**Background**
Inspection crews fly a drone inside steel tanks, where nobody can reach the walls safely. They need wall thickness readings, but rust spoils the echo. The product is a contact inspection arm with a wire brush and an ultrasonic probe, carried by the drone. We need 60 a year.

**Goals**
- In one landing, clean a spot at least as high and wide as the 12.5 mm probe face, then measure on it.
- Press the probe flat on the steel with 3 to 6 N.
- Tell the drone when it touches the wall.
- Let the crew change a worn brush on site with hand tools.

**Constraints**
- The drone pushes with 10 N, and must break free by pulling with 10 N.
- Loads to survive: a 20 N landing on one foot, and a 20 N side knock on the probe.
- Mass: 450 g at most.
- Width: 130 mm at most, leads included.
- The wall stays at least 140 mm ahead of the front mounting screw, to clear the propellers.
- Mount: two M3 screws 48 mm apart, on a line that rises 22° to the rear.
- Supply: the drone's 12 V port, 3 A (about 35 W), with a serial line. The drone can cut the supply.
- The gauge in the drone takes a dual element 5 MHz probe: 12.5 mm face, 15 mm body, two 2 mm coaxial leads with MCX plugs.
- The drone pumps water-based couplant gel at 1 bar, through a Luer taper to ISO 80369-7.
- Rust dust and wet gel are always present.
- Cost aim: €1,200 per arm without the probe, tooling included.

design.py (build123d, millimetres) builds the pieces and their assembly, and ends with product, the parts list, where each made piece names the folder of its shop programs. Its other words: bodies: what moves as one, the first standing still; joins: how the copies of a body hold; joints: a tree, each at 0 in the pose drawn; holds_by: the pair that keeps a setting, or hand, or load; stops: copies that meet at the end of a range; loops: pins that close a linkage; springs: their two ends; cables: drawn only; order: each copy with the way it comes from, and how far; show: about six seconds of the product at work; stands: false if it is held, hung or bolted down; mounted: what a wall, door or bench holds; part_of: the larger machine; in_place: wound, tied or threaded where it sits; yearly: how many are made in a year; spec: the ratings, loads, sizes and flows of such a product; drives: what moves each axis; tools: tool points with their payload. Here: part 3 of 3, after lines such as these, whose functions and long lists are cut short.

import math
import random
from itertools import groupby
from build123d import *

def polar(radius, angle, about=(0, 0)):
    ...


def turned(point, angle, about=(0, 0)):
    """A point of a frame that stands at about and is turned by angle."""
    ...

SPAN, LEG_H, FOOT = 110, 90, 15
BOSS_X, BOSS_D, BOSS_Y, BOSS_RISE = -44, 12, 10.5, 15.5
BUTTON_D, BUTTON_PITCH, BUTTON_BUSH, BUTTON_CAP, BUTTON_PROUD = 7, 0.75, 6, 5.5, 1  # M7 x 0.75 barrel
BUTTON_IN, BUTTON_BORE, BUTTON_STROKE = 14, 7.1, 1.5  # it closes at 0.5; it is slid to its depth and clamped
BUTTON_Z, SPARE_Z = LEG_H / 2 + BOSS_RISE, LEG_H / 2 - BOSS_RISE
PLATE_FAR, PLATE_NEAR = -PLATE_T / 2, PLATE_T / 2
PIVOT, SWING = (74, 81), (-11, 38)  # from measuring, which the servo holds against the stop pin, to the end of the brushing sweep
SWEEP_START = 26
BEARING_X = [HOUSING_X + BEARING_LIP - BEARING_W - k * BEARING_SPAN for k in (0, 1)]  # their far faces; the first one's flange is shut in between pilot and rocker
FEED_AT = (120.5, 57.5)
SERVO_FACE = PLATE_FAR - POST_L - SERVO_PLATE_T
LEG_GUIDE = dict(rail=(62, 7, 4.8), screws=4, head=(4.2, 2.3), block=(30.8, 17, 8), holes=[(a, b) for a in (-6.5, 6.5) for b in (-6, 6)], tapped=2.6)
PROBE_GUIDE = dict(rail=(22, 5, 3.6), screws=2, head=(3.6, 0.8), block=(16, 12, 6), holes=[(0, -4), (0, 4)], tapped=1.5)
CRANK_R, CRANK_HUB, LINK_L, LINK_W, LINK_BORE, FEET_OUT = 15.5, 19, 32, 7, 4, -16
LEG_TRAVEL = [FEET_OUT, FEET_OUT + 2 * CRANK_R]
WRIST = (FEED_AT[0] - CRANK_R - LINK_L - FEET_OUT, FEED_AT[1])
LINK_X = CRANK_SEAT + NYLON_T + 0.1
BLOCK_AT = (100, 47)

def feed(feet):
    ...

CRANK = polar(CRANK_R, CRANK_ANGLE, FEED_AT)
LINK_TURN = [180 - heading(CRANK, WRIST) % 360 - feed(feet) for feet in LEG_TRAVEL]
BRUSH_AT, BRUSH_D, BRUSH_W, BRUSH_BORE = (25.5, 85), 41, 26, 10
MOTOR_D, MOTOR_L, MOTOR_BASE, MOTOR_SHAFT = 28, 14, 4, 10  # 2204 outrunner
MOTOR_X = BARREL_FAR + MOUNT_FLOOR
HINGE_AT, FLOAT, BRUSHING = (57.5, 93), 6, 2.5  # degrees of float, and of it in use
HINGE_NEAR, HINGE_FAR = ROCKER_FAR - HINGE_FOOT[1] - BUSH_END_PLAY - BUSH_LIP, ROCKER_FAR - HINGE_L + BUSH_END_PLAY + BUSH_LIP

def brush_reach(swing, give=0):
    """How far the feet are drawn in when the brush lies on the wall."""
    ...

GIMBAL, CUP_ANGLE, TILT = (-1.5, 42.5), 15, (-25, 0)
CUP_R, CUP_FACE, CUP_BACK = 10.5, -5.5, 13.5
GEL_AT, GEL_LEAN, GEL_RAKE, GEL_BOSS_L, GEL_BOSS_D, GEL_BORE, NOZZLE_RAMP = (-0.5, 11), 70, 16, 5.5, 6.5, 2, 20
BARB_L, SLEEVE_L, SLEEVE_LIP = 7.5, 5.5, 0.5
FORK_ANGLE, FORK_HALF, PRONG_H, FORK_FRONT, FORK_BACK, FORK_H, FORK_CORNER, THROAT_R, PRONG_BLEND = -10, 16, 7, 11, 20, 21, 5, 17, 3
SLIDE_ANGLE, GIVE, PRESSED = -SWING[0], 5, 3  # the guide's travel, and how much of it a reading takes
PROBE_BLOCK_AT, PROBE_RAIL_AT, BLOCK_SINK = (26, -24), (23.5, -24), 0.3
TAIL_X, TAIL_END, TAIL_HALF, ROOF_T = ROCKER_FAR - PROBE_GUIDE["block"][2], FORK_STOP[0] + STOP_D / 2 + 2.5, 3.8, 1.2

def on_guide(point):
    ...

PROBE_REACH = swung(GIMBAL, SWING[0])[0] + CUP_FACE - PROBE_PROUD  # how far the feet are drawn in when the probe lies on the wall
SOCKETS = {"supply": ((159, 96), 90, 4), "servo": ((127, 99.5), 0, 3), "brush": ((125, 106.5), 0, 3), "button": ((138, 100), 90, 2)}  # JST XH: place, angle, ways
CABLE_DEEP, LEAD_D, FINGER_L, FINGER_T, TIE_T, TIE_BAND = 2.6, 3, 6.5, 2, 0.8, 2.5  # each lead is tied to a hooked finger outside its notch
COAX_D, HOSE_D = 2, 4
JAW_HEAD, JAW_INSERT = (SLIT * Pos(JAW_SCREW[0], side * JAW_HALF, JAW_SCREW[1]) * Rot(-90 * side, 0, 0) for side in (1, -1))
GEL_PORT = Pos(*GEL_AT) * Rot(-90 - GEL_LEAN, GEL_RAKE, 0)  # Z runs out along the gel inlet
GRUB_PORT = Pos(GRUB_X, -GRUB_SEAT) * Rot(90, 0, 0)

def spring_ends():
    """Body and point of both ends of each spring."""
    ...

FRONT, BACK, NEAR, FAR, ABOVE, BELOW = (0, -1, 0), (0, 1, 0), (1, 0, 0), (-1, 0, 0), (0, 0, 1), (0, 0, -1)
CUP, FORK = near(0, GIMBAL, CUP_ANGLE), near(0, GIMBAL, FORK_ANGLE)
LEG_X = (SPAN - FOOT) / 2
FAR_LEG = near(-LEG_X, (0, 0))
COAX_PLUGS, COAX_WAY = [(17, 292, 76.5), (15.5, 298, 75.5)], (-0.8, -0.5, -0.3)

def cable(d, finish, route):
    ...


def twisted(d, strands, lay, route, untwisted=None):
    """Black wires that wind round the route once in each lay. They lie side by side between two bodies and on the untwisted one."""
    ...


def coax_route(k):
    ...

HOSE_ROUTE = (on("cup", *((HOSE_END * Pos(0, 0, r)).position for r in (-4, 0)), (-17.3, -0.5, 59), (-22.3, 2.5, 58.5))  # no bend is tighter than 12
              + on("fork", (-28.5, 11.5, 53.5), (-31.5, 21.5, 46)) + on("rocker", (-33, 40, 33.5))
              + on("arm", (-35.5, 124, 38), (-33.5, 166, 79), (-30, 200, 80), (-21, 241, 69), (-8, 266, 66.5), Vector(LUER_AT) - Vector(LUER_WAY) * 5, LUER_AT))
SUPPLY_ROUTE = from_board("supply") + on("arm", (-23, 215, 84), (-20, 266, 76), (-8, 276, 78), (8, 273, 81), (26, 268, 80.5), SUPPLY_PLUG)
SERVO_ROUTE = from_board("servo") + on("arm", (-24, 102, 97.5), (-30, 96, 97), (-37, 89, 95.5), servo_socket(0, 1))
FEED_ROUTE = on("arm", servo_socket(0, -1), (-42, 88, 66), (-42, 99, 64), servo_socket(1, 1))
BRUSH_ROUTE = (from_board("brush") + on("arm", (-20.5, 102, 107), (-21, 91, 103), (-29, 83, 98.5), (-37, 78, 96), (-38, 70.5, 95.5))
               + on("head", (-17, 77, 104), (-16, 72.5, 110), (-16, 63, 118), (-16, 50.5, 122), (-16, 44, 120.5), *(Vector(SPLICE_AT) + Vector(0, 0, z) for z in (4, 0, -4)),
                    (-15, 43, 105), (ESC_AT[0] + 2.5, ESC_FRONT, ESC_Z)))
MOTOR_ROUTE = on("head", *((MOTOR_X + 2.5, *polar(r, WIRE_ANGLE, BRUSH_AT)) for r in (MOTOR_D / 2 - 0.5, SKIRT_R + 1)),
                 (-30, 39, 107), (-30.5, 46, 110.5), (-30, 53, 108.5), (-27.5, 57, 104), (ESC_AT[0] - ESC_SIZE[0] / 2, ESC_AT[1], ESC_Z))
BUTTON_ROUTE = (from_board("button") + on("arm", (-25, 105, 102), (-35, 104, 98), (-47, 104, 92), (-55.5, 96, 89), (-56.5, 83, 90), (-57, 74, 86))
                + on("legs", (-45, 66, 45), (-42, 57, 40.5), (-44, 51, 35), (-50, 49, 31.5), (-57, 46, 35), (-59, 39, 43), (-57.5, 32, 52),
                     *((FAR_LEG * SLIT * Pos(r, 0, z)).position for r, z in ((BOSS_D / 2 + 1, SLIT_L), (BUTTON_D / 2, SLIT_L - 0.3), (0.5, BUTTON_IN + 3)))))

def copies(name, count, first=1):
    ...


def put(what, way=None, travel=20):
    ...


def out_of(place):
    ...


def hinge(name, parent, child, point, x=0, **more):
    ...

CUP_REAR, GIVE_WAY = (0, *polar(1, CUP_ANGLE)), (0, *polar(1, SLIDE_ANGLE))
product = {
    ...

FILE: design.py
    "joins": [
        ["Stop pin-1", "Rocker-1", "press"], ["Fork stop-1", "Rocker-1", "press"], *([bush, "Brush guard-1", "press"] for bush in copies("Hinge bush", 2)),
        ["Hose sleeve-1", "Hose barb-1", "press"],  # the sleeve squeezes the hose onto the barb
        ["Contact switch-1", "Far leg-1", "clamp"],
        # the inserts are knurled and melted in
        *([insert, host, "press"] for name, count, host in (("Boss", 1, "Far leg-1"), ("Jaw", 1, "Far leg-1"), ("Guard", 3, "Brush guard-1"), ("Tail", 2, "Probe fork-1"),
          ("Anchor", 1, "Probe fork-1"), ("Cup", 3, "Probe cup-1"), ("Box", 2, "Box-1"), ("Board", 2, "Box-1")) for insert in copies(f"{name} insert", count)),
        *([copy, leg, how] for leg, first in (("Near leg-1", 1), ("Far leg-1", 3)) for name, how in (("Leg insert", "press"), ("Magnet", "glue")) for copy in copies(name, 2, first)),
        ["Speed controller-1", "Foam tape-1", "glue"], ["Foam tape-1", "Brush guard-1", "glue"], ["Clamp pad-1", "Lead clamp-1", "glue"],
        *([tie, "Box-1", "tie"] for tie in copies("Cable tie", 4)),
        *([f"{name.title()} connector-1", "Board-1", "solder"] for name in SOCKETS),  # the header is soldered, its plug pulls out
    ],
    "joints": [
        hinge("swing", "arm", "rocker", PIVOT, sum(BEARING_X) / 2, range=list(SWING)),
        hinge("brush float", "rocker", "head", HINGE_AT, (HINGE_NEAR + HINGE_FAR) / 2, range=[0, FLOAT], holds_by="load"),
        hinge("brush", "head", "brush", BRUSH_AT, MOTOR_X + MOTOR_L / 2),
        hinge("feed", "arm", "crank", FEED_AT, SERVO_FACE, range=sorted(map(feed, LEG_TRAVEL))),
        hinge("crank", "crank", "link", CRANK, LINK_X, range=LINK_TURN),
        {"name": "leg slide", "type": "slide", "on": "arm", "moves": "legs", "at": [PLATE_NEAR + LEG_GUIDE["rail"][2], *BLOCK_AT], "axis": list(BACK), "range": LEG_TRAVEL},
        {"name": "probe give", "type": "slide", "on": "rocker", "moves": "fork", "at": [TAIL_X + PROBE_GUIDE["rail"][2], *on_guide(PROBE_BLOCK_AT)], "axis": list(GIVE_WAY),
         "range": [0, GIVE], "holds_by": "load"},
        hinge("probe tilt", "fork", "cup", GIMBAL, range=list(TILT), holds_by="load"),
        {"name": "contact", "type": "slide", "on": "legs", "moves": "button", "at": [BOSS_X, BOSS_Y - BUTTON_BUSH, BUTTON_Z], "axis": list(BACK), "range": [0, BUTTON_STROKE]},
    ],
    "loops": [{"between": ["link", "legs"], "at": [LINK_X, *WRIST], "axis": list(NEAR)}],
    "stops": [
        *({"joint": "swing", "at": a, "between": ["Stop pin-1", "Arm plate-1"]} for a in SWING),
        *({"joint": "brush float", "at": a, "between": ["Brush guard-1", "Rocker-1"]} for a in (0, FLOAT)),
        *({"joint": "probe give", "at": a, "between": [copy, "Fork stop-1"]} for a, copy in ((0, "Probe fork-1"), (GIVE, "Probe rail-1"))),
        *({"joint": "probe tilt", "at": a, "between": ["Probe cup-1", "Probe fork-1"]} for a in TILT),
    ],
    "springs": [{"copy": f"{name}-1", "from": start, "to": end} for name, (start, end) in spring_ends().items()],
    "drives": [
        *({"joint": joint, "by": [f"Servo case-{k}", f"Servo horn-{k}"], "rated": 0.2, "peak": 1.0, "speed": 420, "brake": False}  # rated: a fifth of stall
          for k, joint in enumerate(("swing", "feed"), 1)),
        {"joint": "brush", "by": ["Motor stator-1", "Motor rotor-1"], "rated": 0.02, "peak": 0.03, "speed": 36000, "brake": False},  # 6000 rpm; it coasts to rest, so its threads stay tight
    ],
    # The drone's push goes through the feet and the feed crank, never through the swing: 10 N asks 0.17 N m of the feed at mid-stroke and none at either end.
    # The balance spring lifts the rocker with 0.12 to 0.15 N m against 0.07 of weight, so the swing needs 0.1 at most.
    "tools": [{"on": "Probe face-1", "at": [0, *polar(CUP_FACE, CUP_ANGLE, GIMBAL)], "payload_kg": 0.2}],
    # Rails: 12 V, 3 A from the drone's payload port, by the supply lead to J1 and fuse F1; 5 V, 20 mA from U1 for the controller U2.
    # Swing and feed servos, each with its own driver and absolute encoder: 12 V and the one-wire bus from J2, by three twisted wires to the first
    # and three more from its second socket to the other. Either takes 0.88 A at stall; U2 shares 0.96 A between them by their goal currents.
    # Brush motor: three twisted phase wires from the sensorless speed controller, which takes 12 V, 2 A at most, and its pulse from J3.
    # It starts clear of the wall, and answers with its speed on the pulse wire: the feed goes 1 mm past the first drop, which makes up for wear and curved walls.
    # Contact button: two twisted wires to J4, an input of U2; the brush stops when it opens. The drone's stop button cuts the 12 V.
    # Probe: transmit and receive coax straight to the gauge in the drone. Gel: from the drone's pump through the Luer valve and the silicone hose.
    "cables": [
        *(cable(COAX_D, "#0c64c0 rubber", coax_route(k)) for k in range(2)),
        cable(HOSE_D, "#1c8fe0 plastic", HOSE_ROUTE),
        cable(LEAD_D, "black rubber", SUPPLY_ROUTE),
        *twisted(1.2, 3, 16, SERVO_ROUTE), *twisted(1.2, 3, 16, FEED_ROUTE), *twisted(1.2, 3, 18, BRUSH_ROUTE, "head"),
        *twisted(1.4, 3, 18, MOTOR_ROUTE), *twisted(0.9, 2, 24, BUTTON_ROUTE),
    ],
    "order": [
        put("Arm plate-1"), put("Swing shaft-1", FAR), put("Collar-1", NEAR), put("Shaft screw-1", NEAR),
        put("Rail-1", NEAR), put(copies("Rail screw", 4), NEAR), put("Slide block-1", BACK, 50),
        put("Cross beam-1", FRONT, 70), put(copies("Block screw", 4), NEAR),
        {"group": "motor", "steps": [put(["Motor stator-1", "Motor rotor-1"]), put("Arbor-1", NEAR)]},
        {"group": "spindle", "steps": [put("Motor mount-1"), put("@motor", NEAR, 30), put(copies("Motor screw", 4), FAR)]},
        {"group": "brush bolt", "steps": [put("Brush stud-1"), put("Brush nut-1", NEAR)]},
        {"group": "brush head", "steps": [put("Brush guard-1"), put([*copies("Guard insert", 2), "Hinge bush-2"], FAR), put(["Guard insert-3", "Hinge bush-1"], NEAR, 30),
                                          put("Hinge pin-1", NEAR, 45), put("@spindle", FAR, 70), put(copies("Mount screw", 2), FAR),
                                          put(["Brush hub-1", "Brush wires-1"], NEAR, 45), put("@brush bolt", NEAR),
                                          put("Foam tape-1", ABOVE), put("Speed controller-1", ABOVE)]},
        {"group": "tilt post", "steps": [put("Tilt screw-1"), put("Tilt nut-1", FAR), put("Tilt washer-1", FAR)]},
        {"group": "cup", "steps": [put("Probe cup-1"), put("Cup insert-1", out_of(CUP * GRUB_PORT)), put("Cup insert-2", out_of(CUP * GEL_PORT)), put("Cup insert-3", NEAR),
                                   put(["Probe-1", "Probe face-1"], CUP_REAR, 25), put("Probe set screw-1", out_of(CUP * GRUB_PORT)),
                                   put("Hose barb-1", out_of(CUP * GEL_PORT)), put("Hose sleeve-1", out_of(CUP * GEL_PORT)), put("@tilt post", NEAR)]},
        {"group": "probe head", "steps": [put("Probe fork-1"), put(copies("Tail insert", 2), NEAR, 30), put("Anchor insert-1", NEAR),
                                          put("Probe rail-1", (1, 0, -0.3), 35), put(copies("Probe rail screw", 2), NEAR, 30), put("Probe block-1", [-v for v in GIVE_WAY], 35),
                                          put("Anchor spacer-1", NEAR), put("Anchor screw-1", NEAR), put("@cup", (0, *polar(-1, FORK_ANGLE)), 30),
                                          put("Pivot screw-1", NEAR), put("Pivot screw-2", FAR), put("Tilt spring-1", NEAR)]},
        {"group": "hub", "steps": [put("Bearing housing-1"), put(["Far bearing outer ring-1", "Far bearing inner ring-1"], NEAR), put("Bearing spacer-1", NEAR),
                                   put(["Bearing outer ring-1", "Bearing inner ring-1"], NEAR)]},
        {"group": "rocker", "steps": [put("Rocker-1"), put(["Stop pin-1", "Fork stop-1"], NEAR), put("@hub", FAR), put(copies("Flange screw", 4), NEAR),
                                      put("@probe head", FAR, 40), put(copies("Probe block screw", 2), NEAR, 30),
                                      put("Contact spring-1", GIVE_WAY), put("Spring seat-1", GIVE_WAY), put(copies("Seat screw", 2), NEAR),
                                      put("@brush head", (0, -0.8, 0.6), 40), put("Hinge washer-1", FAR), put("Hinge screw-1", FAR, 30)]},
        put("@rocker", FAR, 90), put("Bearing screw-1", FAR), put(copies("Servo post", 3), FAR),
        {"group": "near leg", "steps": [put("Near leg-1"), put(copies("Leg insert", 2), BACK), put(copies("Magnet", 2), BELOW)]},
        {"group": "far leg", "steps": [put("Far leg-1"), put(copies("Leg insert", 2, 3), BACK), put("Boss insert-1", FRONT), put(copies("Magnet", 2, 3), BELOW),
                                       put("Jaw insert-1", out_of(FAR_LEG * JAW_INSERT), 8), put(["Contact switch-1", "Contact button-1"], FRONT, 30),
                                       put("Jaw screw-1", out_of(FAR_LEG * JAW_HEAD))]},
        put("@near leg", FRONT, 30), put("@far leg", FRONT, 30), put(copies("Leg screw", 4), BACK),  # before the feed servo, which stands behind the far pair
        {"group": "servos", "steps": [put("Servo plate-1"), *(put([f"Servo case-{k}", f"Servo horn-{k}"], FAR) for k in (1, 2)), put(copies("Servo screw", 8), NEAR),
                                      put(copies("Horn washer", 2), NEAR), put(copies("Horn screw", 2), NEAR), put("Crank-1", NEAR), put(copies("Crank screw", 4), NEAR),
                                      *(put(copy, NEAR) for copy in ("Link shim-1", "Link washer-1", "Link-1", "Link screw-1"))]},
        put("Link shim-2", FAR, 50), put("Link washer-2", FAR, 50), put("@servos", FAR, 50), put(copies("Post screw", 3), FAR, 40), put("Link screw-2", FAR, 50),
        put(copies("Spring spool", 2), NEAR), put(copies("Spool screw", 2), NEAR), put("Balance spring-1", NEAR),
        {"group": "board", "steps": [put("Board-1"), put([f"{name.title()} connector-1" for name in SOCKETS], FAR)]},
        {"group": "box", "steps": [put("Box-1"), put(copies("Box insert", 2), NEAR), put(copies("Board insert", 2), FAR, 30), put("@board", FAR, 30), put(copies("Pillar", 2), FAR, 30)]},
        put("@box", FAR, 30), put(copies("Box screw", 2), NEAR), *({**put(tie), "in_place": "tied"} for tie in copies("Cable tie", 4)),
        put("Lid-1", FAR), put(copies("Lid screw", 2), FAR),
        {"group": "clamp", "steps": [put("Lead clamp-1"), put("Clamp pad-1", FAR)]}, put("@clamp", NEAR), put(copies("Clamp screw", 2), NEAR),
        put(["Lead sleeve-1", "Splice sleeve-1", "Luer valve-1", "Supply plug-1"], NEAR), put(copies("Coax plug", 2), COAX_WAY),
    ],
    "show": [
        {"move": {"feed": feed(FEET_OUT)}, "seconds": 0.5},
        {"move": {"contact": BUTTON_PROUD}, "seconds": 0.2},  # the drone lands
        {"move": {"swing": SWEEP_START}, "seconds": 0.6},
        {"move": {"feed": feed(brush_reach(SWEEP_START)), "brush": -720}, "seconds": 0.6, "steady": True},
        {"move": {"feed": feed(brush_reach(SWEEP_START, BRUSHING)), "brush float": BRUSHING, "brush": -1080}, "seconds": 0.3, "steady": True},
        {"move": {"swing": SWING[1], "feed": feed(brush_reach(SWING[1], BRUSHING)), "brush": -2520}, "seconds": 1.2, "steady": True},
        {"move": {"feed": feed(brush_reach(SWING[1])), "brush float": 0, "brush": -2700}, "seconds": 0.2, "steady": True},
        {"move": {"feed": feed(FEET_OUT), "brush": -2880}, "seconds": 0.6},
        {"move": {"swing": SWING[0]}, "seconds": 0.7},
        {"move": {"feed": feed(PROBE_REACH), "probe tilt": -CUP_ANGLE - SWING[0]}, "seconds": 0.3},
        {"move": {"feed": feed(PROBE_REACH + PRESSED), "probe give": PRESSED}, "seconds": 0.6},  # the reading
        {"move": {"feed": feed(PROBE_REACH), "probe give": 0}, "seconds": 0.2},
        {"move": {"feed": feed(FEET_OUT), "probe tilt": 0}, "seconds": 0.2},
        {"move": {"contact": 0}, "seconds": 0.1},  # the drone backs off
        {"move": {"feed": 0, "swing": 0}, "seconds": 0.5},
    ],
    "spec": {"grams": 380,
             "volts": 12, "watts": 35,
             "work": [{"drive": "feed", "by": "motor", "out": "leg slide", "travel": 2 * CRANK_R, "newtons": 10, "rated": 200}],
             "flows": [{"of": "water", "bar": 1, "bore": 1.5,  # water-based couplant gel, from the barb to the nozzle
                        "in": list((CUP * GEL_PORT * Pos(0, 0, GEL_BOSS_L + BARB_L - 6)).position), "out": [0, *turned((CUP_FACE + 2.5, GEL_AT[1]), CUP_ANGLE, GIMBAL)]}],
             # the drone pushes with 10 N; a hard landing on one foot, or a side knock on the probe, is 20 N
             "loads": [*({"on": leg, "newtons": 20, "way": list(BACK), "at": [side * LEG_X, 0, FOOT / 2]} for leg, side in (("Near leg-1", 1), ("Far leg-1", -1))),
                       {"on": "Probe fork-1", "newtons": 20, "way": list(FAR)}]},
}
